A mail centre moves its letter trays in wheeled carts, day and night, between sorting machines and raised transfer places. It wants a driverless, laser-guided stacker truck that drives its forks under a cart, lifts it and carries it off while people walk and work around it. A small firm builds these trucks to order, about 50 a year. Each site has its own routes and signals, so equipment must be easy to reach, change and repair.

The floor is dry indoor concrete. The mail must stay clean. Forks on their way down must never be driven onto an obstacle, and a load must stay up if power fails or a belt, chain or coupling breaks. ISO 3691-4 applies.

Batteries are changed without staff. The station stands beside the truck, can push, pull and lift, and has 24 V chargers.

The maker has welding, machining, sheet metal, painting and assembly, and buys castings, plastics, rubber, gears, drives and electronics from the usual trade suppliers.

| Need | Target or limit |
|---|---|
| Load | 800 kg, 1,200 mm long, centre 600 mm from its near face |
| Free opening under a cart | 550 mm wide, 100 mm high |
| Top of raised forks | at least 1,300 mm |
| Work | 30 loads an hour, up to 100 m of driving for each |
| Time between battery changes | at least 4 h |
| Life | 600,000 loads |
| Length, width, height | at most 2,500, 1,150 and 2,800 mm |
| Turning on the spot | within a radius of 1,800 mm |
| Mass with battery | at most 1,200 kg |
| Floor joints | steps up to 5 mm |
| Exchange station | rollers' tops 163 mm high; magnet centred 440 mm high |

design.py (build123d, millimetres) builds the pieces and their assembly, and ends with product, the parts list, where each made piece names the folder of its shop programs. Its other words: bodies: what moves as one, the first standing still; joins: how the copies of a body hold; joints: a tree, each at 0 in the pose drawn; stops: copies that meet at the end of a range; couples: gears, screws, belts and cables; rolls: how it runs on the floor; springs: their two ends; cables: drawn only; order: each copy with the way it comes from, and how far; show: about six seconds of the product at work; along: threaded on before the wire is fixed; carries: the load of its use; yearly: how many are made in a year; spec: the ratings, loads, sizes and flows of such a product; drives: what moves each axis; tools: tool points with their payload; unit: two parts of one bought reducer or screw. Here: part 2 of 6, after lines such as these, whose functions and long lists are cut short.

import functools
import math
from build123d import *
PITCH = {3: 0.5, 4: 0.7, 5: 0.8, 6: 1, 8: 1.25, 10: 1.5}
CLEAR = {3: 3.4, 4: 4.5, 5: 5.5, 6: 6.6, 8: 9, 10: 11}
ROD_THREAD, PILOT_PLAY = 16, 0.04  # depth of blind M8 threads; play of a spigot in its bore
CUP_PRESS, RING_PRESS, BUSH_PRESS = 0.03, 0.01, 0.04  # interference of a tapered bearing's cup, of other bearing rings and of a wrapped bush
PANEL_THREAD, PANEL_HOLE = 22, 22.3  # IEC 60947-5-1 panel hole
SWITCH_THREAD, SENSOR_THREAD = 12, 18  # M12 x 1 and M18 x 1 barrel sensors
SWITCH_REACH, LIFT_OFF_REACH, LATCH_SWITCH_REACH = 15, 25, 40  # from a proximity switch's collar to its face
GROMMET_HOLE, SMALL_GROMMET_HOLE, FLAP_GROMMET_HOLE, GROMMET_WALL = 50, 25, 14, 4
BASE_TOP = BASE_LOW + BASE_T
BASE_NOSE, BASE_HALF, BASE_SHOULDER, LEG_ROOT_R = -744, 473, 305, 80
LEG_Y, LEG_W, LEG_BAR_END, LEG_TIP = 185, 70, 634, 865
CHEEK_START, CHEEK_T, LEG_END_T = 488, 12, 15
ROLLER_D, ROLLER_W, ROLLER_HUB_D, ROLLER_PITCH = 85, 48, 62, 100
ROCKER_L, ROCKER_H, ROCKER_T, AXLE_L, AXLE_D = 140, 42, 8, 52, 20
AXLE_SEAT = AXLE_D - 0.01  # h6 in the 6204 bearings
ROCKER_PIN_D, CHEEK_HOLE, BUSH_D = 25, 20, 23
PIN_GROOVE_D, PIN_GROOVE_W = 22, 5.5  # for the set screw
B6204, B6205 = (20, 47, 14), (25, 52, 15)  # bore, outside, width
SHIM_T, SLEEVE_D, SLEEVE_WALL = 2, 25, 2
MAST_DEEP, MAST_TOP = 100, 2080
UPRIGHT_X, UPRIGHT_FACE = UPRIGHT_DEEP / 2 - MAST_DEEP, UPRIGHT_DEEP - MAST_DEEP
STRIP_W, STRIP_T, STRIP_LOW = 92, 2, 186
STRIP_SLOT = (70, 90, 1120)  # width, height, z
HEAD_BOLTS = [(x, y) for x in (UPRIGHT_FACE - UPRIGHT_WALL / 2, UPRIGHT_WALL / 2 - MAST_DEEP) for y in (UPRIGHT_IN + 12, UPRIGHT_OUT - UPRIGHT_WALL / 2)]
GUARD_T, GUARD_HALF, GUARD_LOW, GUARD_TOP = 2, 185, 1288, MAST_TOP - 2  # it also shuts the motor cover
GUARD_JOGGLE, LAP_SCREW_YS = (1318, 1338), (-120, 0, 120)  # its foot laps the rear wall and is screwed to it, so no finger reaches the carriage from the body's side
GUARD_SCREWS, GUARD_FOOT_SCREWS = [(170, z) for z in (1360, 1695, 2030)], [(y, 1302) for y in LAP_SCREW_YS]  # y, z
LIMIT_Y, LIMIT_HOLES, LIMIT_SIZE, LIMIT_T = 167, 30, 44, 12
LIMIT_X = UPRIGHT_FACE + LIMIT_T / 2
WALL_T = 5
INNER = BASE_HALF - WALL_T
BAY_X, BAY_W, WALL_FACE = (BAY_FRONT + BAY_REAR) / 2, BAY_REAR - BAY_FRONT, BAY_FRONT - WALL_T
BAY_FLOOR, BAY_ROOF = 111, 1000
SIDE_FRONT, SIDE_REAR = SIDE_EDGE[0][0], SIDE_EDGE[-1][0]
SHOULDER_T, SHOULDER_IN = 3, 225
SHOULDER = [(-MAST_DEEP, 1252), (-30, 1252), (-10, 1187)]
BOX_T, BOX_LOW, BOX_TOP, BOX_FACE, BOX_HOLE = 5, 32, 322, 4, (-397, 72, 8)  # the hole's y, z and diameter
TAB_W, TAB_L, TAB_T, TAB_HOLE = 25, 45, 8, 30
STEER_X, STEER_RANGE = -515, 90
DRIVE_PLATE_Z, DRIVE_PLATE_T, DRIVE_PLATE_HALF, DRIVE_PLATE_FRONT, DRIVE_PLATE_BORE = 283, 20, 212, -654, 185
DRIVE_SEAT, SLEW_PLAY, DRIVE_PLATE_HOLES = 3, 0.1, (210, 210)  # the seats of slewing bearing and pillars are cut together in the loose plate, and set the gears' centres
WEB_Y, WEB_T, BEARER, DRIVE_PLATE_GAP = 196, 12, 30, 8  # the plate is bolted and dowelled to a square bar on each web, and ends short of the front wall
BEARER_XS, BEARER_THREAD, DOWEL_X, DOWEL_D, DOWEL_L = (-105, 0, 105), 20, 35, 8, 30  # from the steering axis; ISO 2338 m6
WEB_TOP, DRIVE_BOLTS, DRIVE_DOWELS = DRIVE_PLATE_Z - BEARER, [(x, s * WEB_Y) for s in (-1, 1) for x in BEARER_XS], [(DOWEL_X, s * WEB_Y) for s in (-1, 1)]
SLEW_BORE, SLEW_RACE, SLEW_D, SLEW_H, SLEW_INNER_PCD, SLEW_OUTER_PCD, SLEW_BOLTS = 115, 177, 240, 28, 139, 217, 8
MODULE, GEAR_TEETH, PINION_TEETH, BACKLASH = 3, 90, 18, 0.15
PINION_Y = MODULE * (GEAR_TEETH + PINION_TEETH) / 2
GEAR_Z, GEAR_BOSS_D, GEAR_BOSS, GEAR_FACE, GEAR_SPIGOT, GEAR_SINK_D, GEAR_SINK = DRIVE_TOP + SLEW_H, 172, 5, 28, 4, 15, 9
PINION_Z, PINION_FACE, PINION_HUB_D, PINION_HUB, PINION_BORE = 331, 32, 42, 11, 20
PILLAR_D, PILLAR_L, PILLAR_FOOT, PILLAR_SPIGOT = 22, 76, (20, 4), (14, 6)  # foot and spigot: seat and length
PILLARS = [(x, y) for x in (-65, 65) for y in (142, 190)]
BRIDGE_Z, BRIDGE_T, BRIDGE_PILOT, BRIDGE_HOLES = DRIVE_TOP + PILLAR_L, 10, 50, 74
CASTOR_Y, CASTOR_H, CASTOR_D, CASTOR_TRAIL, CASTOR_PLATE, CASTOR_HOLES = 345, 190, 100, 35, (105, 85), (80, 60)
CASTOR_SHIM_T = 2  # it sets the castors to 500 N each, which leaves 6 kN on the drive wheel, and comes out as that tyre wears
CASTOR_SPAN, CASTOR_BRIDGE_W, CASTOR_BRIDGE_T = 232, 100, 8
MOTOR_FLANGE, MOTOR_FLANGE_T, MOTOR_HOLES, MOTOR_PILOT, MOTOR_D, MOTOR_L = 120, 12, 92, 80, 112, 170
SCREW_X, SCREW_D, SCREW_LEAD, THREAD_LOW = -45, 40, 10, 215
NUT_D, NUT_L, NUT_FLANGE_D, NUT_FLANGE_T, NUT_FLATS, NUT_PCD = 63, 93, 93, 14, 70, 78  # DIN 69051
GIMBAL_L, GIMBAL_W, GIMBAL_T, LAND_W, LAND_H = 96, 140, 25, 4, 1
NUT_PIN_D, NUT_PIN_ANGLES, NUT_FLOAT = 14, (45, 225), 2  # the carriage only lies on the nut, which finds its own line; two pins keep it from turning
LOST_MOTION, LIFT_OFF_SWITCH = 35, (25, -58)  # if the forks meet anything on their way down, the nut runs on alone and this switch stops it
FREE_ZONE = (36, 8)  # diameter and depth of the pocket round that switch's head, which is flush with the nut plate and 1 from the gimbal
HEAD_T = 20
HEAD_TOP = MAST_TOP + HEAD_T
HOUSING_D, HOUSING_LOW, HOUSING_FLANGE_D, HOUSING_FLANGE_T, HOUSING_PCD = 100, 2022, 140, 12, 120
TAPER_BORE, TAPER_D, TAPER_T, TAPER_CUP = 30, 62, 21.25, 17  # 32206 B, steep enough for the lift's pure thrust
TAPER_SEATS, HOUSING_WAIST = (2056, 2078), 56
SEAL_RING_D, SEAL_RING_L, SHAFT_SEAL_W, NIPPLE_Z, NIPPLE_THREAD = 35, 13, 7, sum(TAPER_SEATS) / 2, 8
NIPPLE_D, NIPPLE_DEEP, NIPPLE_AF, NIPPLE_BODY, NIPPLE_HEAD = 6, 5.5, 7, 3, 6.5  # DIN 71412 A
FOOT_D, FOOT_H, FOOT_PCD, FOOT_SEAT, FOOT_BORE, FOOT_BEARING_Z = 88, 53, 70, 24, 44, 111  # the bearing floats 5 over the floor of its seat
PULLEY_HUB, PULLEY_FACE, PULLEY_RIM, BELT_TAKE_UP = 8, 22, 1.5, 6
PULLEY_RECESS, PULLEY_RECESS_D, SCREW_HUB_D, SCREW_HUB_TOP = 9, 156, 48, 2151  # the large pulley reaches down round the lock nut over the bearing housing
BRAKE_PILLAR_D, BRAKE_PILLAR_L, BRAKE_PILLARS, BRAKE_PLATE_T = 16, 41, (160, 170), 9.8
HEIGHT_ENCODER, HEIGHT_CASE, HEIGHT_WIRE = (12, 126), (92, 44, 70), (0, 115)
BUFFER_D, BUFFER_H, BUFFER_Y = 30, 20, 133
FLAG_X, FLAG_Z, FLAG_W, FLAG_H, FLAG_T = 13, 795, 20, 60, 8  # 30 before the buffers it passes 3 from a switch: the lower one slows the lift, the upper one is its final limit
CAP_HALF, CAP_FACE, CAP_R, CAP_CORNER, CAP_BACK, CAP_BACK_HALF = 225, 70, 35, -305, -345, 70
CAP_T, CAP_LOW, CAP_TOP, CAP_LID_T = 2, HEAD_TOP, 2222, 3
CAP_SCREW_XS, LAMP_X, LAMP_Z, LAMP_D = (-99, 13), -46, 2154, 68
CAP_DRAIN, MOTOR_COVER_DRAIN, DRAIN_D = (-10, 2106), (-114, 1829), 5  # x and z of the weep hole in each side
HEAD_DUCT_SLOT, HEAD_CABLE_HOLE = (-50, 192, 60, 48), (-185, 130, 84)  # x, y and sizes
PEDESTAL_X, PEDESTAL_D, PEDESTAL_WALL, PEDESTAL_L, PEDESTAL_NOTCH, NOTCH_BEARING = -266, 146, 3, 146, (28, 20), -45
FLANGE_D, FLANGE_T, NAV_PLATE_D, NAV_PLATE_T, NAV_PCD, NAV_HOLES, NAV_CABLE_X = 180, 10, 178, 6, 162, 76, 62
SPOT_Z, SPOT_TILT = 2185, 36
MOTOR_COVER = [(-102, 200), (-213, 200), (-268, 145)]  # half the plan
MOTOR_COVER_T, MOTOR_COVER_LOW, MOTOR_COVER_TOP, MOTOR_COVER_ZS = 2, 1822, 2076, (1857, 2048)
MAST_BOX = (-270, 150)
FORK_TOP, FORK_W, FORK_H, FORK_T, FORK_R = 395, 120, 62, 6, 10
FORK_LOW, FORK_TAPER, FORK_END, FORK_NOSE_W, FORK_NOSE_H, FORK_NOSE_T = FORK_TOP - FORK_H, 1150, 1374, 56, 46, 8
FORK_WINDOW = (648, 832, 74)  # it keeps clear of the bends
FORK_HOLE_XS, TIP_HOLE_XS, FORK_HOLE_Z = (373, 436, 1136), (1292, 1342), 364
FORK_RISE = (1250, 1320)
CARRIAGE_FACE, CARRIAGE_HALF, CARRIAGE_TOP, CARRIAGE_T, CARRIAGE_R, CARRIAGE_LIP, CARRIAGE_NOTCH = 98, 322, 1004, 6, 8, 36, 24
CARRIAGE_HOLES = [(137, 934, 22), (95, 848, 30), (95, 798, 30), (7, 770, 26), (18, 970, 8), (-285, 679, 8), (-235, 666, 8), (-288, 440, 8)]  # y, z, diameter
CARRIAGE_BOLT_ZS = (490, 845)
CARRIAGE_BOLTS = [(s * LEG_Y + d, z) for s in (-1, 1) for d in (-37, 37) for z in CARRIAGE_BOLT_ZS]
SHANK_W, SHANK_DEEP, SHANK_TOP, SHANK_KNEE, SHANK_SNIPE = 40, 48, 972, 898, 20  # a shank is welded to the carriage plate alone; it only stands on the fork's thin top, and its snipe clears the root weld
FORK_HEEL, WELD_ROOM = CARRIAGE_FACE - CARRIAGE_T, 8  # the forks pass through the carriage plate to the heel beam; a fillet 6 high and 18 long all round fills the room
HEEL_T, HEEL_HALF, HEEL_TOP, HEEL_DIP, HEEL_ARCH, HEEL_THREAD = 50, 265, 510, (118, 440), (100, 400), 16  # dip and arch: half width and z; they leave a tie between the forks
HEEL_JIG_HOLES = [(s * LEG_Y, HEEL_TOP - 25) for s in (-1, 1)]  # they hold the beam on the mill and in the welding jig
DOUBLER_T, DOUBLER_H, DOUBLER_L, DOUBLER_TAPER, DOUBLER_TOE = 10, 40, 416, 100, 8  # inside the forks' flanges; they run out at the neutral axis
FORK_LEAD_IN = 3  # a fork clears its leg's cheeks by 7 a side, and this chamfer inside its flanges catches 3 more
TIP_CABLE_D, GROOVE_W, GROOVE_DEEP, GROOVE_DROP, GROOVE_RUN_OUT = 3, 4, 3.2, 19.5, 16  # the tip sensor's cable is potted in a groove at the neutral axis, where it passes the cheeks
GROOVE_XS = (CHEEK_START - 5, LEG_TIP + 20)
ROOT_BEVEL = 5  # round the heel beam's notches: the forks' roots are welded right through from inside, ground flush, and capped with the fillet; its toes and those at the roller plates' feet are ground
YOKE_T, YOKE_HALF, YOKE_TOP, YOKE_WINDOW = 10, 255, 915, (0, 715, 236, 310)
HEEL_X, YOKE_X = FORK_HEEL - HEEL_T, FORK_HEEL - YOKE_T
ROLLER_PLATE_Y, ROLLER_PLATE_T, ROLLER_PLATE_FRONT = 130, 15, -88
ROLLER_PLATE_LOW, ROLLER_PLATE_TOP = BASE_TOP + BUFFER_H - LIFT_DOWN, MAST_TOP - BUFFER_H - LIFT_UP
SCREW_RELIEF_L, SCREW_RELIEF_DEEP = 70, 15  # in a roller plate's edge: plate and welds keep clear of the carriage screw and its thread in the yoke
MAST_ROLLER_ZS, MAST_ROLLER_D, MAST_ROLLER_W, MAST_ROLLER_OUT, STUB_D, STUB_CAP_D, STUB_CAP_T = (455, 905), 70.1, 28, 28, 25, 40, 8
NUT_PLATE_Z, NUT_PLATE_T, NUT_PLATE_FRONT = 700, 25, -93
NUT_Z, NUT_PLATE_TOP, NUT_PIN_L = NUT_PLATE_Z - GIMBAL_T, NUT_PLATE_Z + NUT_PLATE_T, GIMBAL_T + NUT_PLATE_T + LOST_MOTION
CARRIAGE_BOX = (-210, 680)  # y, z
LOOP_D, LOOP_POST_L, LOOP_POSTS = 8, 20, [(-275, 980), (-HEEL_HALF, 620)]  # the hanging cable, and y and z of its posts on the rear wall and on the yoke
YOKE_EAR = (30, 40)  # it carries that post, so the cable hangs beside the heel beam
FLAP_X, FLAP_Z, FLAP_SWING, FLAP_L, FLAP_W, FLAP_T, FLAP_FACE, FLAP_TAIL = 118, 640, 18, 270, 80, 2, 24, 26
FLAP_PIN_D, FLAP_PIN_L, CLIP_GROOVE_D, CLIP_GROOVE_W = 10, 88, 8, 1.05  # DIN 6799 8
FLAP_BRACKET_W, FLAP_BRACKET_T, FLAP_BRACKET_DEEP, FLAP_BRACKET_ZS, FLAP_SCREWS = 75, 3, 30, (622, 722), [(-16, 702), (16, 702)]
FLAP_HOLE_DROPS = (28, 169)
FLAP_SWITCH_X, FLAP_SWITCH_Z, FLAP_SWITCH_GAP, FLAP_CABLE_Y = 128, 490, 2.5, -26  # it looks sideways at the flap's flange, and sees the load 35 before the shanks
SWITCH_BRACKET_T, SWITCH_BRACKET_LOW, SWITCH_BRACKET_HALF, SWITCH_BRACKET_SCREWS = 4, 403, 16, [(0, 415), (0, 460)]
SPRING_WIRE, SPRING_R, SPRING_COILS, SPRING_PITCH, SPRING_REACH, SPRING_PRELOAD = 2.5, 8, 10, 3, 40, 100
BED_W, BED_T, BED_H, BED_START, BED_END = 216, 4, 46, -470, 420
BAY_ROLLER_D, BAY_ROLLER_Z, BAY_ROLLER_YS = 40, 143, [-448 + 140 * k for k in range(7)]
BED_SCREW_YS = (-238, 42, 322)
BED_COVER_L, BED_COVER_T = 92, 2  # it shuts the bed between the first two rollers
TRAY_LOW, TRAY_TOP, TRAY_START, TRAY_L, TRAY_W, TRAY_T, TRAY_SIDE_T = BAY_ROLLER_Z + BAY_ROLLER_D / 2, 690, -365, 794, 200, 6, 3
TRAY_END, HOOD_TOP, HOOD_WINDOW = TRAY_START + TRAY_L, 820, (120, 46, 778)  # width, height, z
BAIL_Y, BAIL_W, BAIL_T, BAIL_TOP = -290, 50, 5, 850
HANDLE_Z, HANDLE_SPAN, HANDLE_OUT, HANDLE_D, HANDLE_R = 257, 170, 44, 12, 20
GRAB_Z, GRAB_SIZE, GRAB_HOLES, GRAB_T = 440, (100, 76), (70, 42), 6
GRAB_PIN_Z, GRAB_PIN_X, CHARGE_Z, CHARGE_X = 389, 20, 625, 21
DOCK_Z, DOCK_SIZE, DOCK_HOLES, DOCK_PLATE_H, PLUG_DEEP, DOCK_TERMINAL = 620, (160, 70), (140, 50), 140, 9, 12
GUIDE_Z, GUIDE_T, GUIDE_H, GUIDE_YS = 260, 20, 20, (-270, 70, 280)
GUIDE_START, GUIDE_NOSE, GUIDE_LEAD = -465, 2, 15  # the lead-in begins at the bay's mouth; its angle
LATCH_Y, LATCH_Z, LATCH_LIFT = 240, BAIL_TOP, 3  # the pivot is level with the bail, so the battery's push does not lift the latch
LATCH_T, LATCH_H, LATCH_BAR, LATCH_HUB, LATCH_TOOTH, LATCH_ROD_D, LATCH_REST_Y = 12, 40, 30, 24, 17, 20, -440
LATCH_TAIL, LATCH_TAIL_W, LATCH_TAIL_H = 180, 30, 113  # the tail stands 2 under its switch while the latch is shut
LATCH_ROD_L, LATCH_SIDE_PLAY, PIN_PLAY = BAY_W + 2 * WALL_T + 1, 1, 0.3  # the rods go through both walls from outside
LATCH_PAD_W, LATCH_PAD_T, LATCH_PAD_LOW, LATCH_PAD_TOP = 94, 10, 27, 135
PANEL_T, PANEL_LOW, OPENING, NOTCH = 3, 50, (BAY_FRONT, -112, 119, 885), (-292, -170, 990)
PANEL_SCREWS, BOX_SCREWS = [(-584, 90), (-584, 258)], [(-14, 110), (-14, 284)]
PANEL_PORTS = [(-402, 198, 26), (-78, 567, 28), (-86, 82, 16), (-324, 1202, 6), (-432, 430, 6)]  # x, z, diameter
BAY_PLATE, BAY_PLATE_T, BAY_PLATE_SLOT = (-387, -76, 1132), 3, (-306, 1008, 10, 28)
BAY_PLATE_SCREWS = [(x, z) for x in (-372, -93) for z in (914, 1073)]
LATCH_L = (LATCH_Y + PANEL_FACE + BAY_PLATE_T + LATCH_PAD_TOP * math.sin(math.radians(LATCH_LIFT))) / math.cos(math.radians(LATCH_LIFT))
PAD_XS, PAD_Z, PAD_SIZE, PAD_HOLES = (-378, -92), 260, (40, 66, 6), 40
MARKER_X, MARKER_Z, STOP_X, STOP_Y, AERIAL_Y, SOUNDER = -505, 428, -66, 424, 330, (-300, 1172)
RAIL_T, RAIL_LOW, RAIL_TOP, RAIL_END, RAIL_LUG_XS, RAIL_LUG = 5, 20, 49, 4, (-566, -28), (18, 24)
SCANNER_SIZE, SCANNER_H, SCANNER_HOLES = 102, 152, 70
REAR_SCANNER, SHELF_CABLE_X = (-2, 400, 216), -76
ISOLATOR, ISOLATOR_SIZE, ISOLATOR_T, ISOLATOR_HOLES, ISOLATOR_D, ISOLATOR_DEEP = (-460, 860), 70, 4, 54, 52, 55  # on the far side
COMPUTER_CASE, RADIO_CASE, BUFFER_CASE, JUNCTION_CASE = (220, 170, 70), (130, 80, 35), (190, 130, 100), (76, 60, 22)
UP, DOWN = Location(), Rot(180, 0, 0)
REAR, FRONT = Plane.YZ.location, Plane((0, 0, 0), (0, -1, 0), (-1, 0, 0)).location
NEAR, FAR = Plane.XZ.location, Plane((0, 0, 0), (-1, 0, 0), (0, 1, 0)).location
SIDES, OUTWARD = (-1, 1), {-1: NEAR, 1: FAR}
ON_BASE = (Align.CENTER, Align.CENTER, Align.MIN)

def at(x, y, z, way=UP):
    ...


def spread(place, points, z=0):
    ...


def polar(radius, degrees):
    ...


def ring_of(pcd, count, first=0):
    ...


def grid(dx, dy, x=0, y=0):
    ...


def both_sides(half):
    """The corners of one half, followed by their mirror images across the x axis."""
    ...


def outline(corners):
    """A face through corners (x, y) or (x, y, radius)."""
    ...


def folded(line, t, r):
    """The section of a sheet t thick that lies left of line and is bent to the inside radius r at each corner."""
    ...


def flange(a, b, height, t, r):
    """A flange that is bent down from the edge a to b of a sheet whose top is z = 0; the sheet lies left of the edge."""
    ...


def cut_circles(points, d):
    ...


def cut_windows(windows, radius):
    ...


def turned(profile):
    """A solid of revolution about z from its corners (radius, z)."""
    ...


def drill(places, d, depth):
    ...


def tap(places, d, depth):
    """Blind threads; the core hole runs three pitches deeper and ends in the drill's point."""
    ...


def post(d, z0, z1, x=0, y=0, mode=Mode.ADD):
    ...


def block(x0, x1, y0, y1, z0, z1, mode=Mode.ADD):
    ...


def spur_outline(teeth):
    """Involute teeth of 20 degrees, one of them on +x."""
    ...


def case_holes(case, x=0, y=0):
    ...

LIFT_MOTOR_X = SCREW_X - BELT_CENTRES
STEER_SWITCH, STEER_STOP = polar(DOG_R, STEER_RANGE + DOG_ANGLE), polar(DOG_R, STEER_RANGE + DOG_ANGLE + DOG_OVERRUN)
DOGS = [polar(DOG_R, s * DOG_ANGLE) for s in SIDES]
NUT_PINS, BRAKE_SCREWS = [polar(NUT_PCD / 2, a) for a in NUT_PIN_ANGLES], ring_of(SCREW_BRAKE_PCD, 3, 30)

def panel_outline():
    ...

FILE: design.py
def drive_plate_blank():
    with BuildPart() as plate:
        with BuildSketch():
            add(outline(both_sides([(DRIVE_PLATE_FRONT - STEER_X, DRIVE_PLATE_HALF, 10), (WALL_FACE - DRIVE_PLATE_GAP - STEER_X, DRIVE_PLATE_HALF, 10)])))
            cut_circles([(0, 0)], DRIVE_PLATE_BORE)
            cut_circles(ring_of(SLEW_OUTER_PCD, SLEW_BOLTS, 22.5) + both_sides(PILLARS), 8)
            cut_circles(grid(*DRIVE_PLATE_HOLES), CLEAR[8])
            cut_circles(DRIVE_BOLTS, CLEAR[10])
        extrude(amount=DRIVE_PLATE_T)
    return plate.part


def make_drive_plate():
    """Its origin is on the steering axis."""
    with BuildPart() as plate:
        add(drive_plate_blank())
        drill([at(0, 0, DRIVE_PLATE_T)], SLEW_D + SLEW_PLAY, DRIVE_SEAT)
        drill([at(x, y, DRIVE_PLATE_T) for x, y in both_sides(PILLARS)], PILLAR_FOOT[0], DRIVE_SEAT)
        drill([at(x, y, DRIVE_PLATE_T) for x, y in DRIVE_DOWELS], DOWEL_D, DRIVE_PLATE_T)
    return plate.part


def make_castor_bridge():
    half, top = CASTOR_SPAN / 2, CASTOR_H + CASTOR_SHIM_T + CASTOR_BRIDGE_T - BASE_TOP
    with BuildPart() as bridge:
        extrude(Plane.XZ * folded([(half, 0), (half, top), (-half, top), (-half, 0)], CASTOR_BRIDGE_T, 12), CASTOR_BRIDGE_W / 2, both=True)
        drill([at(x, y, top) for x, y in grid(*CASTOR_HOLES)], CLEAR[8], CASTOR_BRIDGE_T)
    return bridge.part


def make_castor_shim():
    with BuildPart() as shim:
        with BuildSketch():
            RectangleRounded(*CASTOR_PLATE, 8)
            cut_circles(grid(*CASTOR_HOLES), CLEAR[8])
        extrude(amount=CASTOR_SHIM_T)
    return shim.part


def shoulder(side):
    """It lies on the side of the mast that side names, with its origin at its inner end."""
    top = SHOULDER[0][1]
    with BuildPart() as deck:
        extrude(Plane.XZ * folded([(x, z - top) for x, z in reversed(SHOULDER)], SHOULDER_T, 4), INNER - SHOULDER_IN, dir=(0, side, 0))
        drill([at(STOP_X, side * (STOP_Y - SHOULDER_IN), 0)], PANEL_HOLE, SHOULDER_T)
        drill([at(STOP_X, side * (AERIAL_Y - SHOULDER_IN), 0)], SWITCH_THREAD + 0.5, SHOULDER_T)
    return deck.part


def make_near_shoulder():
    return shoulder(-1)


def make_far_shoulder():
    return shoulder(1)


def make_corner_box():
    """Its origin is under its outer side."""
    wide = BASE_HALF - BASE_SHOULDER - 1
    with BuildPart() as box:
        extrude(folded([(-MAST_DEEP, 0), (BOX_FACE, 0), (BOX_FACE, wide), (-MAST_DEEP, wide)], BOX_T, BOX_T), BOX_TOP - BOX_LOW, dir=(0, 0, 1))
        drill([at(x, 0, z - BOX_LOW, NEAR) for x, z in BOX_SCREWS], 5, BOX_T)
        drill([at(PAD_XS[1], 0, PAD_Z + s * PAD_HOLES / 2 - BOX_LOW, NEAR) for s in SIDES], 5, BOX_T)
        drill([at(BOX_FACE, BASE_HALF + BOX_HOLE[0], BOX_HOLE[1] - BOX_LOW, REAR)], BOX_HOLE[2], BOX_T)
    return box.part


def make_scanner_shelf():
    """Its origin is on the scanner's axis."""
    with BuildPart() as shelf:
        with BuildSketch():
            add(outline(both_sides([(-MAST_DEEP - REAR_SCANNER[0], 55), (SCANNER_SIZE / 2, 55, 15)])))
            cut_circles(grid(SCANNER_HOLES, SCANNER_HOLES), CLEAR[5])
            cut_circles([(SHELF_CABLE_X, 0)], SMALL_GROMMET_HOLE)
        extrude(amount=WALL_T)
    return shelf.part


def make_tab():
    """A lug for a cover's screw, welded at y = 0."""
    with BuildPart() as lug:
        with BuildSketch():
            add(outline([(-TAB_W / 2, 0), (TAB_W / 2, 0), (TAB_W / 2, TAB_L, 6), (-TAB_W / 2, TAB_L, 6)]))
            cut_circles([(0, TAB_HOLE)], 6)
        extrude(amount=TAB_T)
    return lug.part


# ---------------------------------------------------------------- load rollers
def make_rocker():
    with BuildPart() as rocker:
        with BuildSketch():
            RectangleRounded(ROCKER_L, ROCKER_H, 16)
            cut_circles([(0, 0)], BUSH_D)
            cut_circles([(s * ROLLER_PITCH / 2, 0) for s in SIDES], CLEAR[8])
        extrude(amount=ROCKER_T)
    return rocker.part


ROCKER_PIN_SHOULDER = LEG_W / 2 + CHEEK_T - AXLE_L / 2 - ROCKER_T - 0.5  # 0.5 of side play
ROCKER_PIN_SEAT, ROCKER_PIN_JOURNAL, ROCKER_PIN_L = ROCKER_PIN_D - 0.03, AXLE_D - 0.05, ROCKER_PIN_SHOULDER + ROCKER_T


def make_rocker_pin():
    """Its outer end lies on z = 0."""
    seat, journal, end = ROCKER_PIN_SEAT / 2, ROCKER_PIN_JOURNAL / 2, ROCKER_PIN_L
    with BuildPart() as pin:
        add(turned([(0, 0), (seat - 0.5, 0), (seat, 0.5), (seat, ROCKER_PIN_SHOULDER - 0.5), (seat - 0.5, ROCKER_PIN_SHOULDER), (journal, ROCKER_PIN_SHOULDER), (journal, end - 1), (journal - 1, end), (0, end)]))
        with Locations((0, 0, (CHEEK_T - PIN_GROOVE_W) / 2)):
            add(tube(ROCKER_PIN_D + 2, PIN_GROOVE_D, PIN_GROOVE_W), mode=Mode.SUBTRACT)
    return pin.part


def tapped_rod(d, length, depth):
    with BuildPart() as rod:
        Cylinder(d / 2, length)
        chamfer(rod.edges().filter_by(GeomType.CIRCLE), 0.5)
        tap([at(0, 0, length / 2), at(0, 0, -length / 2, DOWN)], 8, depth)
    return rod.part


def make_roller_axle():
    return tapped_rod(AXLE_SEAT, AXLE_L, ROD_THREAD)


def tube(d, bore, length):
    with BuildPart() as piece:
        with BuildSketch():
            Circle(d / 2)
            Circle(bore / 2, mode=Mode.SUBTRACT)
        extrude(amount=length)
    return piece.part


ROLLER_SLEEVE_L = ROLLER_W - 2 * B6204[2]


def make_roller_sleeve():
    return tube(SLEEVE_D, SLEEVE_D - 2 * SLEEVE_WALL, ROLLER_SLEEVE_L)


# ---------------------------------------------------------------- steering
def make_steering_gear():
    """Its boss lies on the slewing bearing at z = 0."""
    top = GEAR_BOSS + GEAR_FACE
    with BuildPart() as gear:
        extrude(Pos(0, 0, GEAR_BOSS) * spur_outline(GEAR_TEETH), GEAR_FACE, dir=(0, 0, 1))
        post(GEAR_BOSS_D, 0, GEAR_BOSS)
        post(SLEW_BORE - PILOT_PLAY, -GEAR_SPIGOT, 0)
        chamfer(gear.edges().group_by(Axis.Z)[0], 1)
        add(turned([(0, -GEAR_SPIGOT), (MOTOR_PILOT / 2 + 1, -GEAR_SPIGOT), (MOTOR_PILOT / 2 + 1, 1), (MOTOR_PILOT / 2, 1), (MOTOR_PILOT / 2, top - 1), (MOTOR_PILOT / 2 + 1, top), (0, top)]), mode=Mode.SUBTRACT)
        bolts = [at(x, y, top) for x, y in ring_of(SLEW_INNER_PCD, SLEW_BOLTS, 22.5)]
        drill(bolts, CLEAR[8], top)
        drill(bolts, GEAR_SINK_D, GEAR_SINK)
        tap([at(x, y, top) for x, y in grid(MOTOR_HOLES, MOTOR_HOLES) + DOGS], 8, ROD_THREAD)
    return gear.part


PINION_KEYWAY = (6, PINION_BORE / 2 + 2.8)  # DIN 6885: width, and depth from the axis


def make_pinion():
    top = PINION_FACE + PINION_HUB
    with BuildPart() as pinion:
        extrude(spur_outline(PINION_TEETH), PINION_FACE, dir=(0, 0, 1))
        post(PINION_HUB_D, PINION_FACE, top)
        chamfer(pinion.edges().group_by(Axis.Z)[-1], 1)
        add(turned([(0, 0), (PINION_BORE / 2, 0), (PINION_BORE / 2, top - 0.5), (PINION_BORE / 2 + 0.5, top), (0, top)]), mode=Mode.SUBTRACT)
        block(0, PINION_KEYWAY[1], -PINION_KEYWAY[0] / 2, PINION_KEYWAY[0] / 2, 0, top, Mode.SUBTRACT)
    return pinion.part


def pillar_end(seat, length):
    """Radius and distance from the end, for a spigot that goes into that seat."""
    r = (seat - PILOT_PLAY) / 2
    return [(r - 0.5, 0), (r, 0.5), (r, length), (PILLAR_D / 2, length)]


def make_pillar():
    """Its foot stands in the drive plate and its spigot locates the bridge."""
    top = PILLAR_L + PILLAR_SPIGOT[1]
    with BuildPart() as pillar:
        add(turned([(0, 0), *pillar_end(*PILLAR_FOOT), *[(r, top - z) for r, z in reversed(pillar_end(*PILLAR_SPIGOT))], (0, top)]))
        drill([at(0, 0, top)], CLEAR[8], top)
    return pillar.part


def make_steering_bridge():
    """Carries the gear motor or, turned over, the encoder; its origin is on the steering axis."""
    with BuildPart() as bridge:
        with BuildSketch():
            add(outline([(82, 112, 10), (82, 210, 10), (-94, 210, 10), (-94, 80, 8), (-66, 80, 8), (-34, 112, 10)]))
            cut_circles([(0, PINION_Y)], BRIDGE_PILOT)
            cut_circles(grid(BRIDGE_HOLES, BRIDGE_HOLES, 0, PINION_Y), 6)
            cut_circles(PILLARS, PILLAR_SPIGOT[0])
            cut_circles([STEER_SWITCH], SWITCH_THREAD)
            cut_circles([STEER_STOP], 10)
        extrude(amount=BRIDGE_T)
    return bridge.part


# ---------------------------------------------------------------- lift and mast head
def cap_plan():
    return outline(both_sides([(CAP_BACK, CAP_BACK_HALF, 5), (CAP_CORNER, CAP_HALF, 3), (CAP_FACE, CAP_HALF, CAP_R)]))


def make_head_plate():
    slot_x, slot_y, slot_l, slot_w = HEAD_DUCT_SLOT
    with BuildPart() as plate:
        with BuildSketch():
            add(cap_plan())
            cut_circles([(SCREW_X, 0)], HOUSING_D)
            cut_circles([(SCREW_X + x, y) for x, y in ring_of(HOUSING_PCD, 6) + grid(*BRAKE_PILLARS)] + [(SCREW_X, s * BUFFER_Y) for s in SIDES], 8)
            cut_circles(both_sides(HEAD_BOLTS), CLEAR[8])
            cut_circles([(LIMIT_X, LIMIT_Y), HEIGHT_WIRE], 10)  # the limit switch's cable and the height encoder's wire
            cut_circles(case_holes(JUNCTION_CASE, *MAST_BOX) + case_holes(HEIGHT_CASE, *HEIGHT_ENCODER), 5)
            cut_windows([(slot_x, s * slot_y, slot_l, slot_w) for s in SIDES], 6)
            cut_circles([(HEAD_CABLE_HOLE[0], s * HEAD_CABLE_HOLE[1]) for s in SIDES], HEAD_CABLE_HOLE[2])
            with Locations((LIFT_MOTOR_X, 0)):  # the motor slides to tighten the belt
                SlotCenterToCenter(BELT_TAKE_UP, MOTOR_PILOT + 1, mode=Mode.SUBTRACT)
                with Locations(*grid(MOTOR_HOLES, MOTOR_HOLES)):
                    SlotCenterToCenter(BELT_TAKE_UP, CLEAR[8], mode=Mode.SUBTRACT)
        extrude(amount=HEAD_T)
    return plate.part


def make_bearing_housing():
    """The underside of its flange is z = 0."""
    body, rim, seat, waist, top = (HOUSING_D - PILOT_PLAY) / 2, HOUSING_FLANGE_D / 2, (TAPER_D - CUP_PRESS) / 2, HOUSING_WAIST / 2, HOUSING_FLANGE_T
    low, lower_seat, upper_seat = (z - HEAD_TOP for z in (HOUSING_LOW, *TAPER_SEATS))
    with BuildPart() as housing:
        add(turned([(seat + 1, low), (body - 1, low), (body, low + 1), (body, 0), (rim, 0), (rim, top - 1), (rim - 1, top), (seat + 1, top), (seat, top - 1),
                    (seat, upper_seat), (waist, upper_seat), (waist, lower_seat), (seat, lower_seat), (seat, low + 1)]))
        drill([at(x, y, top) for x, y in ring_of(HOUSING_PCD, 6)], CLEAR[8], top)
        nipple = [at(body, 0, NIPPLE_Z - HEAD_TOP, REAR)]  # grease goes in between the two bearings
        drill(nipple, NIPPLE_D, NIPPLE_THREAD)
        drill(nipple, NIPPLE_D - PITCH[NIPPLE_D], body)
    return housing.part


def make_brake_pillar():
    with BuildPart() as pillar:
        Cylinder(BRAKE_PILLAR_D / 2, BRAKE_PILLAR_L, align=ON_BASE)
        chamfer(pillar.edges().filter_by(GeomType.CIRCLE), 0.5)
        drill([at(0, 0, BRAKE_PILLAR_L)], CLEAR[8], BRAKE_PILLAR_L)
    return pillar.part


def make_brake_plate():
    """Its ground top is the face that the screw's brake rubs on."""
    with BuildPart() as plate:
        with BuildSketch():
            RectangleRounded(BRAKE_PILLARS[0] + 28, BRAKE_PILLARS[1] + 28, 14)
            cut_circles([(0, 0)], SCREW_HUB_D + 4)
            cut_circles(grid(*BRAKE_PILLARS), CLEAR[8])
            cut_circles(BRAKE_SCREWS, 6)
        extrude(amount=BRAKE_PLATE_T)
    return plate.part


def make_screw_foot():
    body, seat = FOOT_D / 2, B6205[1] / 2
    with BuildPart() as foot:
        add(turned([(FOOT_BORE / 2, 0), (body - 1, 0), (body, 1), (body, FOOT_H - 1), (body - 1, FOOT_H), (seat + 1, FOOT_H), (seat, FOOT_H - 1), (seat, FOOT_H - FOOT_SEAT), (FOOT_BORE / 2, FOOT_H - FOOT_SEAT)]))
        drill([at(x, y, FOOT_H) for x, y in ring_of(FOOT_PCD, 4, 45)], CLEAR[6], FOOT_H)
    return foot.part


def make_mast_strip():
    """Closes the cable duct of an upright."""
    with BuildPart() as strip:
        with BuildSketch():
            with Locations((0, STRIP_LOW)):
                Rectangle(STRIP_W, MAST_TOP - 1 - STRIP_LOW, align=(Align.CENTER, Align.MIN))
            cut_windows([(0, STRIP_SLOT[2], *STRIP_SLOT[:2])], 10)
        extrude(amount=STRIP_T)
    return strip.part

def make_mast_guard():
    """Its origin is under the uprights' front faces."""
    low, high = GUARD_JOGGLE
    with BuildPart() as guard:
        extrude(Plane.XZ * folded([(-WALL_T, GUARD_LOW), (-WALL_T, low), (0, high), (0, GUARD_TOP)], GUARD_T, GUARD_T), GUARD_HALF, both=True)
        ends = guard.edges().filter_by(Axis.X).group_by(Axis.Z)
        fillet(ends[0] + ends[-1], 5)
        drill([at(0, s * y, z, REAR) for y, z in GUARD_SCREWS for s in SIDES] + spread(REAR, GUARD_FOOT_SCREWS, -WALL_T), CLEAR[5], GUARD_T)
    return guard.part


def make_motor_cover():
    side = MOTOR_COVER[0][1]
    with BuildPart() as cover:
        extrude(folded(both_sides(MOTOR_COVER), MOTOR_COVER_T, 3), MOTOR_COVER_TOP - MOTOR_COVER_LOW, dir=(0, 0, 1))
        drill([at(-MAST_DEEP - TAB_HOLE, s * side, z - MOTOR_COVER_LOW, OUTWARD[s]) for s in SIDES for z in MOTOR_COVER_ZS], CLEAR[6], MOTOR_COVER_T)
        drill([at(MOTOR_COVER_DRAIN[0], s * side, MOTOR_COVER_DRAIN[1] - MOTOR_COVER_LOW, OUTWARD[s]) for s in SIDES], DRAIN_D, MOTOR_COVER_T)
    return cover.part


def make_motor_cover_floor():
    with BuildPart() as floor:
        extrude(outline(both_sides([MOTOR_COVER[0], *[(x, y, 3 + MOTOR_COVER_T) for x, y in MOTOR_COVER[1:]]])), MOTOR_COVER_T)
    return floor.part


CAP_WALL_H = CAP_TOP - CAP_LID_T - CAP_LOW


def make_cap_band():
    with BuildPart() as band:
        extrude(folded(both_sides([(CAP_CORNER + 2, -CAP_HALF), (CAP_FACE, -CAP_HALF)]), CAP_T, CAP_R - CAP_T), CAP_WALL_H, dir=(0, 0, 1))
        drill([at(x, s * CAP_HALF, HEAD_TOP + TAB_HOLE - CAP_LOW, OUTWARD[s]) for x in CAP_SCREW_XS for s in SIDES], CLEAR[6], CAP_T)
        drill([at(LAMP_X, s * CAP_HALF, LAMP_Z - CAP_LOW, OUTWARD[s]) for s in SIDES], PANEL_HOLE, CAP_T)
        drill([at(CAP_DRAIN[0], s * CAP_HALF, CAP_DRAIN[1] - CAP_LOW, OUTWARD[s]) for s in SIDES], DRAIN_D, CAP_T)
    return band.part


def make_cap_back():
    with BuildPart() as back:
        extrude(folded(both_sides([(CAP_CORNER, CAP_HALF - CAP_T - 0.2), (CAP_BACK, CAP_BACK_HALF)]), CAP_T, 3), CAP_WALL_H, dir=(0, 0, 1))
        drill([at(CAP_BACK, 0, SPOT_Z - CAP_LOW, FRONT)], PANEL_HOLE, CAP_T)
    return back.part


def make_cap_lid():
    with BuildPart() as lid:
        with BuildSketch():
            add(cap_plan())
            cut_circles([(PEDESTAL_X, 0)], 100)
        extrude(amount=CAP_LID_T)
    return lid.part


def make_pedestal():
    wide, deep = PEDESTAL_NOTCH
    with BuildPart() as pedestal:
        add(tube(PEDESTAL_D, PEDESTAL_D - 2 * PEDESTAL_WALL, PEDESTAL_L))
        block(0, PEDESTAL_D, -wide / 2, wide / 2, PEDESTAL_L - deep, PEDESTAL_L, Mode.SUBTRACT)
    return pedestal.part


def make_pedestal_flange():
    with BuildPart() as ring:
        with BuildSketch():
            Circle(FLANGE_D / 2)
            cut_circles([(0, 0)], PEDESTAL_D - 2 * PEDESTAL_WALL)
            cut_circles(ring_of(NAV_PCD, 3, 60), 6)
        extrude(amount=FLANGE_T)
    return ring.part


def make_navigation_plate():
    with BuildPart() as plate:
        with BuildSketch():
            Circle(NAV_PLATE_D / 2)
            cut_circles(ring_of(NAV_PCD, 3, 60), CLEAR[6])
            cut_circles(grid(NAV_HOLES, NAV_HOLES), CLEAR[5])
            cut_windows([(NAV_CABLE_X + 4, 0, 24, 44)], 6)
        extrude(amount=NAV_PLATE_T)
    return plate.part


# ---------------------------------------------------------------- carriage and forks
FORK_INSIDE = FORK_W / 2 - FORK_T


def fork_notches(more):
    """The forks' insides, grown by more and open below."""
    half, top, radius = FORK_INSIDE + more, FORK_TOP - FORK_T + more, FORK_R + more
    return [outline([(y - half, 0), (y + half, 0), (y + half, top, radius), (y - half, top, radius)]) for y in (-LEG_Y, LEG_Y)]


def make_carriage_plate():
    """Its face is z = 0, with three lips bent back."""
    half, top = CARRIAGE_HALF - CARRIAGE_R - CARRIAGE_T, CARRIAGE_TOP - CARRIAGE_R - CARRIAGE_T
    short, low = CARRIAGE_HALF - CARRIAGE_NOTCH, CARRIAGE_TOP - CARRIAGE_NOTCH
    with BuildPart() as plate:
        with BuildSketch():
            add(outline([(-half, FORK_LOW), (half, FORK_LOW), (half, low), (short, low), (short, top), (-short, top), (-short, low), (-half, low)]))
            add(fork_notches(FORK_T + WELD_ROOM), mode=Mode.SUBTRACT)
            for y, z, d in CARRIAGE_HOLES:
                cut_circles([(y, z)], d)
            cut_circles(CARRIAGE_BOLTS, CLEAR[10])
            cut_circles(FLAP_SCREWS, 6)
            cut_circles(SWITCH_BRACKET_SCREWS, 5)
            cut_circles([(FLAP_CABLE_Y, FLAP_SWITCH_Z)], FLAP_GROMMET_HOLE)
        extrude(amount=-CARRIAGE_T)
        for a, b in (((half, FORK_LOW), (half, low)), ((short, top), (-short, top)), ((-half, low), (-half, FORK_LOW))):
            add(flange(a, b, CARRIAGE_LIP, CARRIAGE_T, CARRIAGE_R))
    return plate.part


def heel_beam_blank():
    half = [(*HEEL_ARCH, 30), (HEEL_ARCH[0], FORK_LOW, 10), (HEEL_HALF, FORK_LOW, 10), (HEEL_HALF, HEEL_TOP, 10), (HEEL_DIP[0], HEEL_TOP), (*HEEL_DIP, 15)]
    with BuildPart() as beam:
        with BuildSketch():
            add(outline(half + [(-y, *rest) for y, *rest in reversed(half)]))
            add(fork_notches(0), mode=Mode.SUBTRACT)
            cut_circles(HEEL_JIG_HOLES, CLEAR[10])
        extrude(amount=HEEL_T)
        tap([at(y, z, HEEL_T) for y, z in CARRIAGE_BOLTS if z < HEEL_TOP], 10, HEEL_THREAD)
    return beam.part


def make_heel_beam():
    """It takes the forks' moment over the legs to the roller plates."""
    with BuildPart() as beam:
        add(heel_beam_blank())
        face = beam.edges().group_by(Axis.Z)[-1]
        chamfer([edge for edge in face if abs(abs(edge.center().X) - LEG_Y) < FORK_W / 2 and FORK_LOW + 1 < edge.center().Y < FORK_TOP], ROOT_BEVEL)
    return beam.part


def make_fork_doubler():
    with BuildPart() as doubler:
        extrude(outline([(0, 0), (DOUBLER_L - DOUBLER_TAPER, 0, 100), (DOUBLER_L, DOUBLER_H - DOUBLER_TOE), (DOUBLER_L, DOUBLER_H), (0, DOUBLER_H)]), DOUBLER_T)
    return doubler.part


def make_lift_flag():
    with BuildPart() as flag:
        Box(FLAG_W, FLAG_T, FLAG_H, align=ON_BASE)
    return flag.part


def make_yoke():
    with BuildPart() as yoke:
        with BuildSketch():
            add(outline([(-YOKE_HALF, HEEL_TOP), (YOKE_HALF, HEEL_TOP), (YOKE_HALF, YOKE_TOP, 6), (-YOKE_HALF, YOKE_TOP, 6)]))
            with Locations(LOOP_POSTS[1]):
                RectangleRounded(*YOKE_EAR, 6)
            cut_windows([YOKE_WINDOW], 15)
            cut_circles([bolt for bolt in CARRIAGE_BOLTS if bolt[1] > HEEL_TOP], 10)
            cut_circles(LOOP_POSTS[1:], 5)
            cut_circles([(CARRIAGE_BOX[0] + y, CARRIAGE_BOX[1] + z) for y, z in case_holes(JUNCTION_CASE)], 5)
        extrude(amount=YOKE_T)
    return yoke.part


def make_roller_plate():
    with BuildPart() as plate:
        with BuildSketch():
            add(outline([(ROLLER_PLATE_FRONT, ROLLER_PLATE_LOW, 10), (HEEL_X, ROLLER_PLATE_LOW), (HEEL_X, HEEL_TOP), (YOKE_X, HEEL_TOP), (YOKE_X, YOKE_TOP),
                         (0, ROLLER_PLATE_TOP, 10), (ROLLER_PLATE_FRONT, ROLLER_PLATE_TOP, 10)]))
            cut_circles([(UPRIGHT_X, z) for z in MAST_ROLLER_ZS], STUB_D)
            cut_windows([(5, 610, 70, 100)], 25)
            with Locations((YOKE_X, CARRIAGE_BOLT_ZS[1])):
                SlotOverall(SCREW_RELIEF_L, 2 * SCREW_RELIEF_DEEP, rotation=90, mode=Mode.SUBTRACT)
        extrude(amount=ROLLER_PLATE_T)
    return plate.part


def make_stub_cap():
    """Its screw draws a mast roller's stub into the roller plate."""
    return tube(STUB_CAP_D, CLEAR[10], STUB_CAP_T)


def nut_plate_blank():
    with BuildPart() as plate:
        with BuildSketch():
            add(outline(both_sides([(NUT_PLATE_FRONT - SCREW_X, ROLLER_PLATE_Y), (55, ROLLER_PLATE_Y)])))
            Circle(NUT_D / 2 + NUT_FLOAT, mode=Mode.SUBTRACT)
            SlotCenterToCenter(NUT_PCD, NUT_PIN_D + 2 * NUT_FLOAT, rotation=NUT_PIN_ANGLES[0], mode=Mode.SUBTRACT)
            cut_circles([LIFT_OFF_SWITCH], SWITCH_THREAD)
            cut_circles([(HEIGHT_WIRE[0] - SCREW_X, HEIGHT_WIRE[1])], 5)
        extrude(amount=NUT_PLATE_T)
    return plate.part


def make_nut_plate():
    """Its origin is on the screw's axis."""
    with BuildPart() as plate:
        add(nut_plate_blank())
        drill([at(*LIFT_OFF_SWITCH, 0, DOWN)], *FREE_ZONE)
    return plate.part


def gimbal_blank():
    with BuildPart() as blank:
        with BuildSketch():
            RectangleRounded(GIMBAL_L, GIMBAL_W, 10)
            Circle(NUT_D / 2 + NUT_FLOAT, mode=Mode.SUBTRACT)
            SlotCenterToCenter(NUT_PCD, NUT_PIN_D + 2 * NUT_FLOAT, rotation=NUT_PIN_ANGLES[0], mode=Mode.SUBTRACT)
        extrude(amount=GIMBAL_T)
    return blank.part


def make_nut_gimbal():
    """It rocks on the nut's flange on a land along x, and the nut plate rocks on it on a land along y, so the nut takes only thrust."""
    with BuildPart() as gimbal:
        add(gimbal_blank())
        with Locations(*[(0, s * (GIMBAL_W + LAND_W) / 2, 0) for s in SIDES], *[(s * (GIMBAL_L + LAND_W) / 2, 0, GIMBAL_T - LAND_H) for s in SIDES]):
            Box(GIMBAL_L, GIMBAL_W, LAND_H, align=ON_BASE, mode=Mode.SUBTRACT)
    return gimbal.part


def make_nut_pin():
    return tapped_rod(NUT_PIN_D, NUT_PIN_L, ROD_THREAD)


def make_fork_shank():
    with BuildPart() as shank:
        extrude(outline([(0, FORK_TOP + SHANK_SNIPE), (SHANK_SNIPE, FORK_TOP), (SHANK_DEEP, FORK_TOP), (SHANK_DEEP, SHANK_KNEE), (0, SHANK_TOP)]), SHANK_W)
    return shank.part


def fork_blank():
    half, (start, end, wide) = FORK_W / 2, FORK_WINDOW
    with BuildPart() as fork:
        extrude(Plane.YZ * folded([(half, -FORK_H), (half, 0), (-half, 0), (-half, -FORK_H)], FORK_T, FORK_R), FORK_TAPER - FORK_HEEL, dir=(1, 0, 0))
        with BuildSketch():
            with Locations(((start + end) / 2 - FORK_HEEL, 0)):
                RectangleRounded(end - start, wide, 6)
        extrude(amount=-FORK_T, mode=Mode.SUBTRACT)
        drill([at(x - FORK_HEEL, -half, FORK_HOLE_Z - FORK_TOP, NEAR) for x in FORK_HOLE_XS], 8, FORK_T)
    return fork.part


def make_fork():
    """Its origin is at the heel, in the middle of its top."""
    start, end = (x - FORK_HEEL for x in GROOVE_XS)
    with BuildPart() as fork:
        add(fork_blank())
        chamfer(fork.edges().filter_by(Axis.X).group_by(Axis.Z)[0].sort_by(Axis.Y)[1:3], FORK_LEAD_IN)
        with BuildSketch(Plane.XY.offset(-GROOVE_DROP)):
            with Locations(((start + end) / 2, FORK_INSIDE + GROOVE_DEEP - GROOVE_RUN_OUT)):
                SlotCenterToCenter(end - start, 2 * GROOVE_RUN_OUT)
        extrude(amount=GROOVE_W / 2, both=True, mode=Mode.SUBTRACT)
    return fork.part


def make_fork_tip():
    """A tapered channel; its origin is at its wide end, in the middle of its top."""
    bend, length = FORK_R + FORK_T, FORK_END - FORK_TAPER
    root, nose = FORK_W / 2 - bend, FORK_NOSE_W / 2 - bend
    lean = math.atan((root - nose) / length)
    run = length / math.cos(lean) - bend * math.tan(lean)  # the lips stop at the plane of the nose
    end = (run * math.cos(lean), root - run * math.sin(lean))
    rise_start, rise_end = (x - FORK_TAPER for x in FORK_RISE)
    with BuildPart() as tip:
        extrude(outline(both_sides([(0, root), end, (length, end[1])])), FORK_T, dir=(0, 0, -1))
        for s in SIDES:
            a, b = (0, s * root), (end[0], s * end[1])
            add(flange(*((a, b) if s < 0 else (b, a)), FORK_H, FORK_T, FORK_R))
            side = Plane((*a, 0), (math.cos(lean), -s * math.sin(lean), 0), (-s * math.sin(lean), -math.cos(lean), 0))
            rise = outline([(rise_start, -FORK_H), (rise_end, -FORK_NOSE_H), (length + bend, -FORK_NOSE_H), (length + bend, -FORK_H)])
            extrude(side * rise, bend + 1, dir=(math.sin(lean), s * math.cos(lean), 0), mode=Mode.SUBTRACT)
        block(-FORK_T, 0, -FORK_W, FORK_W, -FORK_H, 0, Mode.SUBTRACT)
        drill([at(0, -root, 0, Rot(0, 0, math.degrees(lean))) * at(x - FORK_TAPER, -bend, FORK_HOLE_Z - FORK_TOP, NEAR) for x in TIP_HOLE_XS], FORK_T, FORK_T)
    return tip.part


def make_fork_nose():
    half = FORK_NOSE_W / 2
    with BuildPart() as nose:
        with BuildSketch():
            add(outline([(-half, -FORK_NOSE_H, 4), (half, -FORK_NOSE_H, 4), (half, 0, FORK_R + FORK_T), (-half, 0, FORK_R + FORK_T)]))
            cut_circles([(0, -FORK_NOSE_H / 2)], SENSOR_THREAD)
        extrude(amount=FORK_NOSE_T)
    return nose.part


FLAP_REACH = FLAP_X - CARRIAGE_FACE


def make_flap():
    """Drawn hanging plumb from its pivot. Its tail meets the carriage when it is out, its foot when it is pushed in."""
    half, swing = FLAP_W / 2, math.radians(FLAP_SWING)
    back = (FLAP_REACH - FLAP_TAIL * math.sin(swing)) / math.cos(swing)
    with BuildPart() as flap:
        extrude(Pos(0, 0, -FLAP_L) * folded(both_sides([(-FLAP_REACH, -half), (FLAP_FACE, -half)]), FLAP_T, 3), FLAP_L + FLAP_TAIL, dir=(0, 0, 1))
        relief = outline([(-FLAP_REACH, 20 - FLAP_L), (-back, 40 - FLAP_L), (-back, FLAP_TAIL), (-FLAP_REACH, FLAP_TAIL)])
        extrude(Plane.XZ * relief, half, both=True, mode=Mode.SUBTRACT)
        drill([at(0, half, 0, FAR)], FLAP_PIN_D + PIN_PLAY, FLAP_W)
        drill([at(FLAP_FACE, 0, -drop, REAR) for drop in FLAP_HOLE_DROPS], 4, FLAP_T)
    return flap.part


def make_flap_bracket():
    """Its origin is the flap's pivot."""
    half, (low, top) = FLAP_BRACKET_W / 2, FLAP_BRACKET_ZS
    with BuildPart() as bracket:
        section = folded(both_sides([(FLAP_BRACKET_DEEP - FLAP_REACH, half), (-FLAP_REACH, half)]), FLAP_BRACKET_T, 3)
        extrude(Pos(0, 0, low - FLAP_Z) * section, top - low, dir=(0, 0, 1))
        drill([at(0, half, 0, FAR)], FLAP_PIN_D + PIN_PLAY, FLAP_BRACKET_W)
        drill([at(-FLAP_REACH, y, z - FLAP_Z, FRONT) for y, z in FLAP_SCREWS], CLEAR[6], FLAP_BRACKET_T)
    return bracket.part


FLAP_SWITCH_Y = FLAP_W / 2 - FLAP_T - FLAP_SWITCH_GAP - SWITCH_REACH


def make_switch_bracket():
    """Its origin is on the carriage's face, level with the switch."""
    half, reach, ear, low = SWITCH_BRACKET_HALF, FLAP_SWITCH_X - CARRIAGE_FACE, FLAP_SWITCH_Y + SWITCH_BRACKET_T, SWITCH_BRACKET_LOW - FLAP_SWITCH_Z
    with BuildPart() as bracket:
        extrude(folded([(reach + 10, ear), (0, ear), (0, -half)], SWITCH_BRACKET_T, SWITCH_BRACKET_T), half, both=True)
        block(0, SWITCH_BRACKET_T, -half, half - SWITCH_BRACKET_T, low, -half)
        drill([at(reach, ear, 0, FAR)], SWITCH_THREAD, SWITCH_BRACKET_T)
        drill([at(SWITCH_BRACKET_T, y, z - FLAP_SWITCH_Z, REAR) for y, z in SWITCH_BRACKET_SCREWS], CLEAR[5], SWITCH_BRACKET_T)
    return bracket.part


CLIP_Y = FLAP_W / 2 + 0.2


def make_flap_pin():
    with BuildPart() as pin:
        Cylinder(FLAP_PIN_D / 2, FLAP_PIN_L)
        chamfer(pin.edges().filter_by(GeomType.CIRCLE), 0.5)
        with Locations(at(0, 0, CLIP_Y), at(0, 0, -CLIP_Y, DOWN)):
            add(tube(FLAP_PIN_D + 2, CLIP_GROOVE_D, CLIP_GROOVE_W), mode=Mode.SUBTRACT)
    return pin.part


def spring_path():
    """The two tips and the two ends of the coil, about z; x points along the forks and y down. Also the coil's angle."""
    tips = [Vector(SPRING_WIRE / 2 - FLAP_REACH, SPRING_REACH), Vector(FLAP_FACE - FLAP_T - SPRING_WIRE / 2, SPRING_REACH).rotate(Axis.Z, -FLAP_SWING)]
    angles = [math.degrees(math.atan2(p.Y, p.X) + s * math.acos(SPRING_R / p.length)) for p, s in zip(tips, (1, -1))]
    wound = 360 * SPRING_COILS + (angles[1] - angles[0]) % 360
    lifts = [Vector(0, 0, s * SPRING_PITCH * wound / 720) for s in SIDES]
    return [p + h for p, h in zip(tips, lifts)], [Vector(polar(SPRING_R, a)) + h for a, h in zip(angles, lifts)], wound


def make_flap_spring():
    tips, ends, _ = spring_path()
    wire = SPRING_WIRE / 2
    with BuildPart() as spring:
        with Locations((0, 0, ends[0].Z - wire)):
            add(tube(2 * (SPRING_R + wire), 2 * (SPRING_R - wire), ends[1].Z - ends[0].Z + SPRING_WIRE))
        for tip, end in zip(tips, ends):
            add(Solid.make_cylinder(wire - 0.02, (tip - end).length, Plane(end, z_dir=tip - end)))
    return spring.part


# ---------------------------------------------------------------- battery, bed and latch
def make_roller_bed():
    half = BED_W / 2
    with BuildPart() as bed:
        extrude(Plane.XZ.offset(-BED_START) * folded([(-half, BED_H), (-half, 0), (half, 0), (half, BED_H)], BED_T, 4), BED_END - BED_START, dir=(0, 1, 0))
        drill([at(half, y, BAY_ROLLER_Z - BAY_FLOOR, REAR) for y in BAY_ROLLER_YS], CLEAR[8], BED_W)
        drill([at(0, y, BED_T) for y in BED_SCREW_YS], CLEAR[5], BED_T)
    return bed.part


def make_bed_cover():
    with BuildPart() as cover:
        with BuildSketch():
            RectangleRounded(BED_W - BED_T, BED_COVER_L, 3)
        extrude(amount=BED_COVER_T)
    return cover.part


def make_battery_guide():
    taper_end = GUIDE_START + (GUIDE_T - GUIDE_NOSE) / math.tan(math.radians(GUIDE_LEAD))
    with BuildPart() as guide:
        with BuildSketch(Plane.XZ):
            add(outline([(GUIDE_START, 0), (TRAY_END, 0), (TRAY_END, GUIDE_T), (taper_end, GUIDE_T, 100), (GUIDE_START, GUIDE_NOSE)]))
        extrude(amount=GUIDE_H / 2, both=True)
        drill([at(y, 0, GUIDE_T) for y in GUIDE_YS], 6, GUIDE_T)
    return guide.part


def make_battery_tray():
    """Floor and ends; its origin is under the middle of its near end."""
    with BuildPart() as tray:
        extrude(Plane.YZ * folded([(0, HOOD_TOP - TRAY_LOW), (0, 0), (TRAY_L, 0), (TRAY_L, TRAY_TOP - TRAY_LOW)], TRAY_T, TRAY_T), TRAY_W / 2, both=True)
        with BuildSketch(Plane.XZ):
            with Locations((0, HOOD_WINDOW[2] - TRAY_LOW)):
                RectangleRounded(*HOOD_WINDOW[:2], 12)  # for the charging cables
        extrude(amount=-TRAY_T, mode=Mode.SUBTRACT)
        drill([at(x, 0, z - TRAY_LOW, NEAR) for x, z in grid(*GRAB_HOLES, 0, GRAB_Z)], 6, TRAY_T)
        drill([at(s * x, 0, z - TRAY_LOW, NEAR) for x, z in ((GRAB_PIN_X, GRAB_PIN_Z), (CHARGE_X, CHARGE_Z)) for s in SIDES], 6, TRAY_T)
        drill([at(x, TRAY_L, z - TRAY_LOW, FAR) for x, z in grid(*DOCK_HOLES, 0, DOCK_Z)], 5, TRAY_T)
    return tray.part


def make_tray_side():
    high, hood, step = TRAY_TOP - TRAY_LOW, HOOD_TOP - TRAY_LOW, BAIL_Y + BAIL_W - TRAY_START
    with BuildPart() as side:
        extrude(outline([(0, 0, 2 * TRAY_T), (TRAY_L, 0, 2 * TRAY_T), (TRAY_L, high), (step + hood - high, high, 30), (step, hood), (0, hood)]), TRAY_SIDE_T)
    return side.part


def make_battery_bail():
    half, high = TRAY_W / 2 + TRAY_SIDE_T, BAIL_TOP - HOOD_TOP
    with BuildPart() as bail:
        extrude(Plane.XZ * folded([(half, 0), (half, high), (-half, high), (-half, 0)], BAIL_T, 6), BAIL_W, dir=(0, 1, 0))
    return bail.part


def make_battery_handle():
    half = HANDLE_SPAN / 2
    with BuildPart() as handle:
        with BuildLine() as path:
            FilletPolyline((-half, 0), (-half, -HANDLE_OUT), (half, -HANDLE_OUT), (half, 0), radius=HANDLE_R)
        with BuildSketch(Plane.XZ):
            with Locations((-half, 0)):
                Circle(HANDLE_D / 2)
        sweep(path=path.line)
    return handle.part


def make_grab_plate():
    """The exchange station's magnet takes the battery by this plate."""
    with BuildPart() as plate:
        with BuildSketch():
            RectangleRounded(*GRAB_SIZE, 6)
            cut_circles(grid(*GRAB_HOLES), CLEAR[6])
        extrude(amount=GRAB_T)
    return plate.part


def make_latch():
    """Its origin is its pivot. Its ramp lets the battery in; the station pushes that 2 past home to let the tooth drop behind the bail, and again to free it."""
    catch, hub, top = BAIL_Y - LATCH_Y, LATCH_HUB, LATCH_BAR + LATCH_H
    tail_in, tail_out = (LATCH_TAIL + s * LATCH_TAIL_W / 2 for s in SIDES)
    with BuildPart() as latch:
        with BuildSketch():
            add(outline([(hub, -hub, 20), (2 * hub, LATCH_BAR + 15, 20), (tail_out, LATCH_BAR + 15, 20), (tail_out, LATCH_TAIL_H), (tail_in, LATCH_TAIL_H), (tail_in, top, 10), (-LATCH_L, top), (-LATCH_L, LATCH_BAR),
                         (catch - 100, LATCH_BAR), (catch - 10, -LATCH_TOOTH), (catch, -LATCH_TOOTH), (catch, LATCH_BAR, 6), (-2 * hub, LATCH_BAR, 20), (-hub, -hub, 20)]))
            cut_circles([(0, 0)], LATCH_ROD_D + PIN_PLAY)
        extrude(amount=LATCH_T)
    return latch.part


def make_latch_pad():
    half = LATCH_PAD_W / 2
    with BuildPart() as pad:
        extrude(outline([(15 - half, LATCH_PAD_LOW, 4), (half - 15, LATCH_PAD_LOW, 4), (half, LATCH_PAD_LOW + 29, 4), (half, LATCH_PAD_TOP - 8, 4), (half - 8, LATCH_PAD_TOP, 4), (8 - half, LATCH_PAD_TOP, 4), 
                         (-half, LATCH_PAD_TOP - 8, 4), (-half, LATCH_PAD_LOW + 29, 4)]), LATCH_PAD_T)
    return pad.part


def make_latch_rod():
    return tapped_rod(LATCH_ROD_D, LATCH_ROD_L, ROD_THREAD)


LATCH_SPACER_L = (BAY_W - LATCH_T) / 2 - LATCH_SIDE_PLAY


def make_latch_spacer():
    return tube(SLEEVE_D, SLEEVE_D - 2 * SLEEVE_WALL, LATCH_SPACER_L)


# ---------------------------------------------------------------- covers
def panel_blank():
    with BuildSketch() as blank:
        add(panel_outline())
        cut_windows([(x, RAIL_TOP, RAIL_LUG[0] + 2, RAIL_LUG[1] + 2) for x in RAIL_LUG_XS], 4)
        cut_circles(PANEL_SCREWS + BAY_PLATE_SCREWS, CLEAR[6])
        cut_circles([(MARKER_X, MARKER_Z)], PANEL_HOLE)
    return blank.sketch


def make_near_panel():
    (front, rear, sill, top), (notch_front, notch_rear, notch_top) = OPENING, NOTCH
    with BuildPart() as panel:
        with BuildSketch():
            add(panel_blank())
            add(outline([(front, sill, 10), (rear, sill, 10), (rear, top), (notch_rear, top), (notch_rear, notch_top, 4), (notch_front, notch_top, 4), (notch_front, top), (front, top)]), mode=Mode.SUBTRACT)
            cut_windows([BAY_PLATE_SLOT], 4)
            cut_circles(BOX_SCREWS, CLEAR[6])
            cut_circles([(x, PAD_Z + s * PAD_HOLES / 2) for x in PAD_XS for s in SIDES], CLEAR[5])
            for x, z, d in PANEL_PORTS:
                cut_circles([(x, z)], d)
        extrude(amount=PANEL_T)
    return panel.part


def make_far_panel():
    with BuildPart() as panel:
        with BuildSketch():
            add(panel_blank())
            add(outline([(SIDE_REAR, PANEL_LOW), (-MAST_DEEP, PANEL_LOW), (-MAST_DEEP, REAR_SCANNER[2], 10), (SIDE_REAR, REAR_SCANNER[2])]), mode=Mode.SUBTRACT)  # the scanner looks out here
            cut_windows([(*ISOLATOR, ISOLATOR_SIZE + 4, ISOLATOR_SIZE + 4)], 8)
        extrude(amount=PANEL_T)
    return panel.part
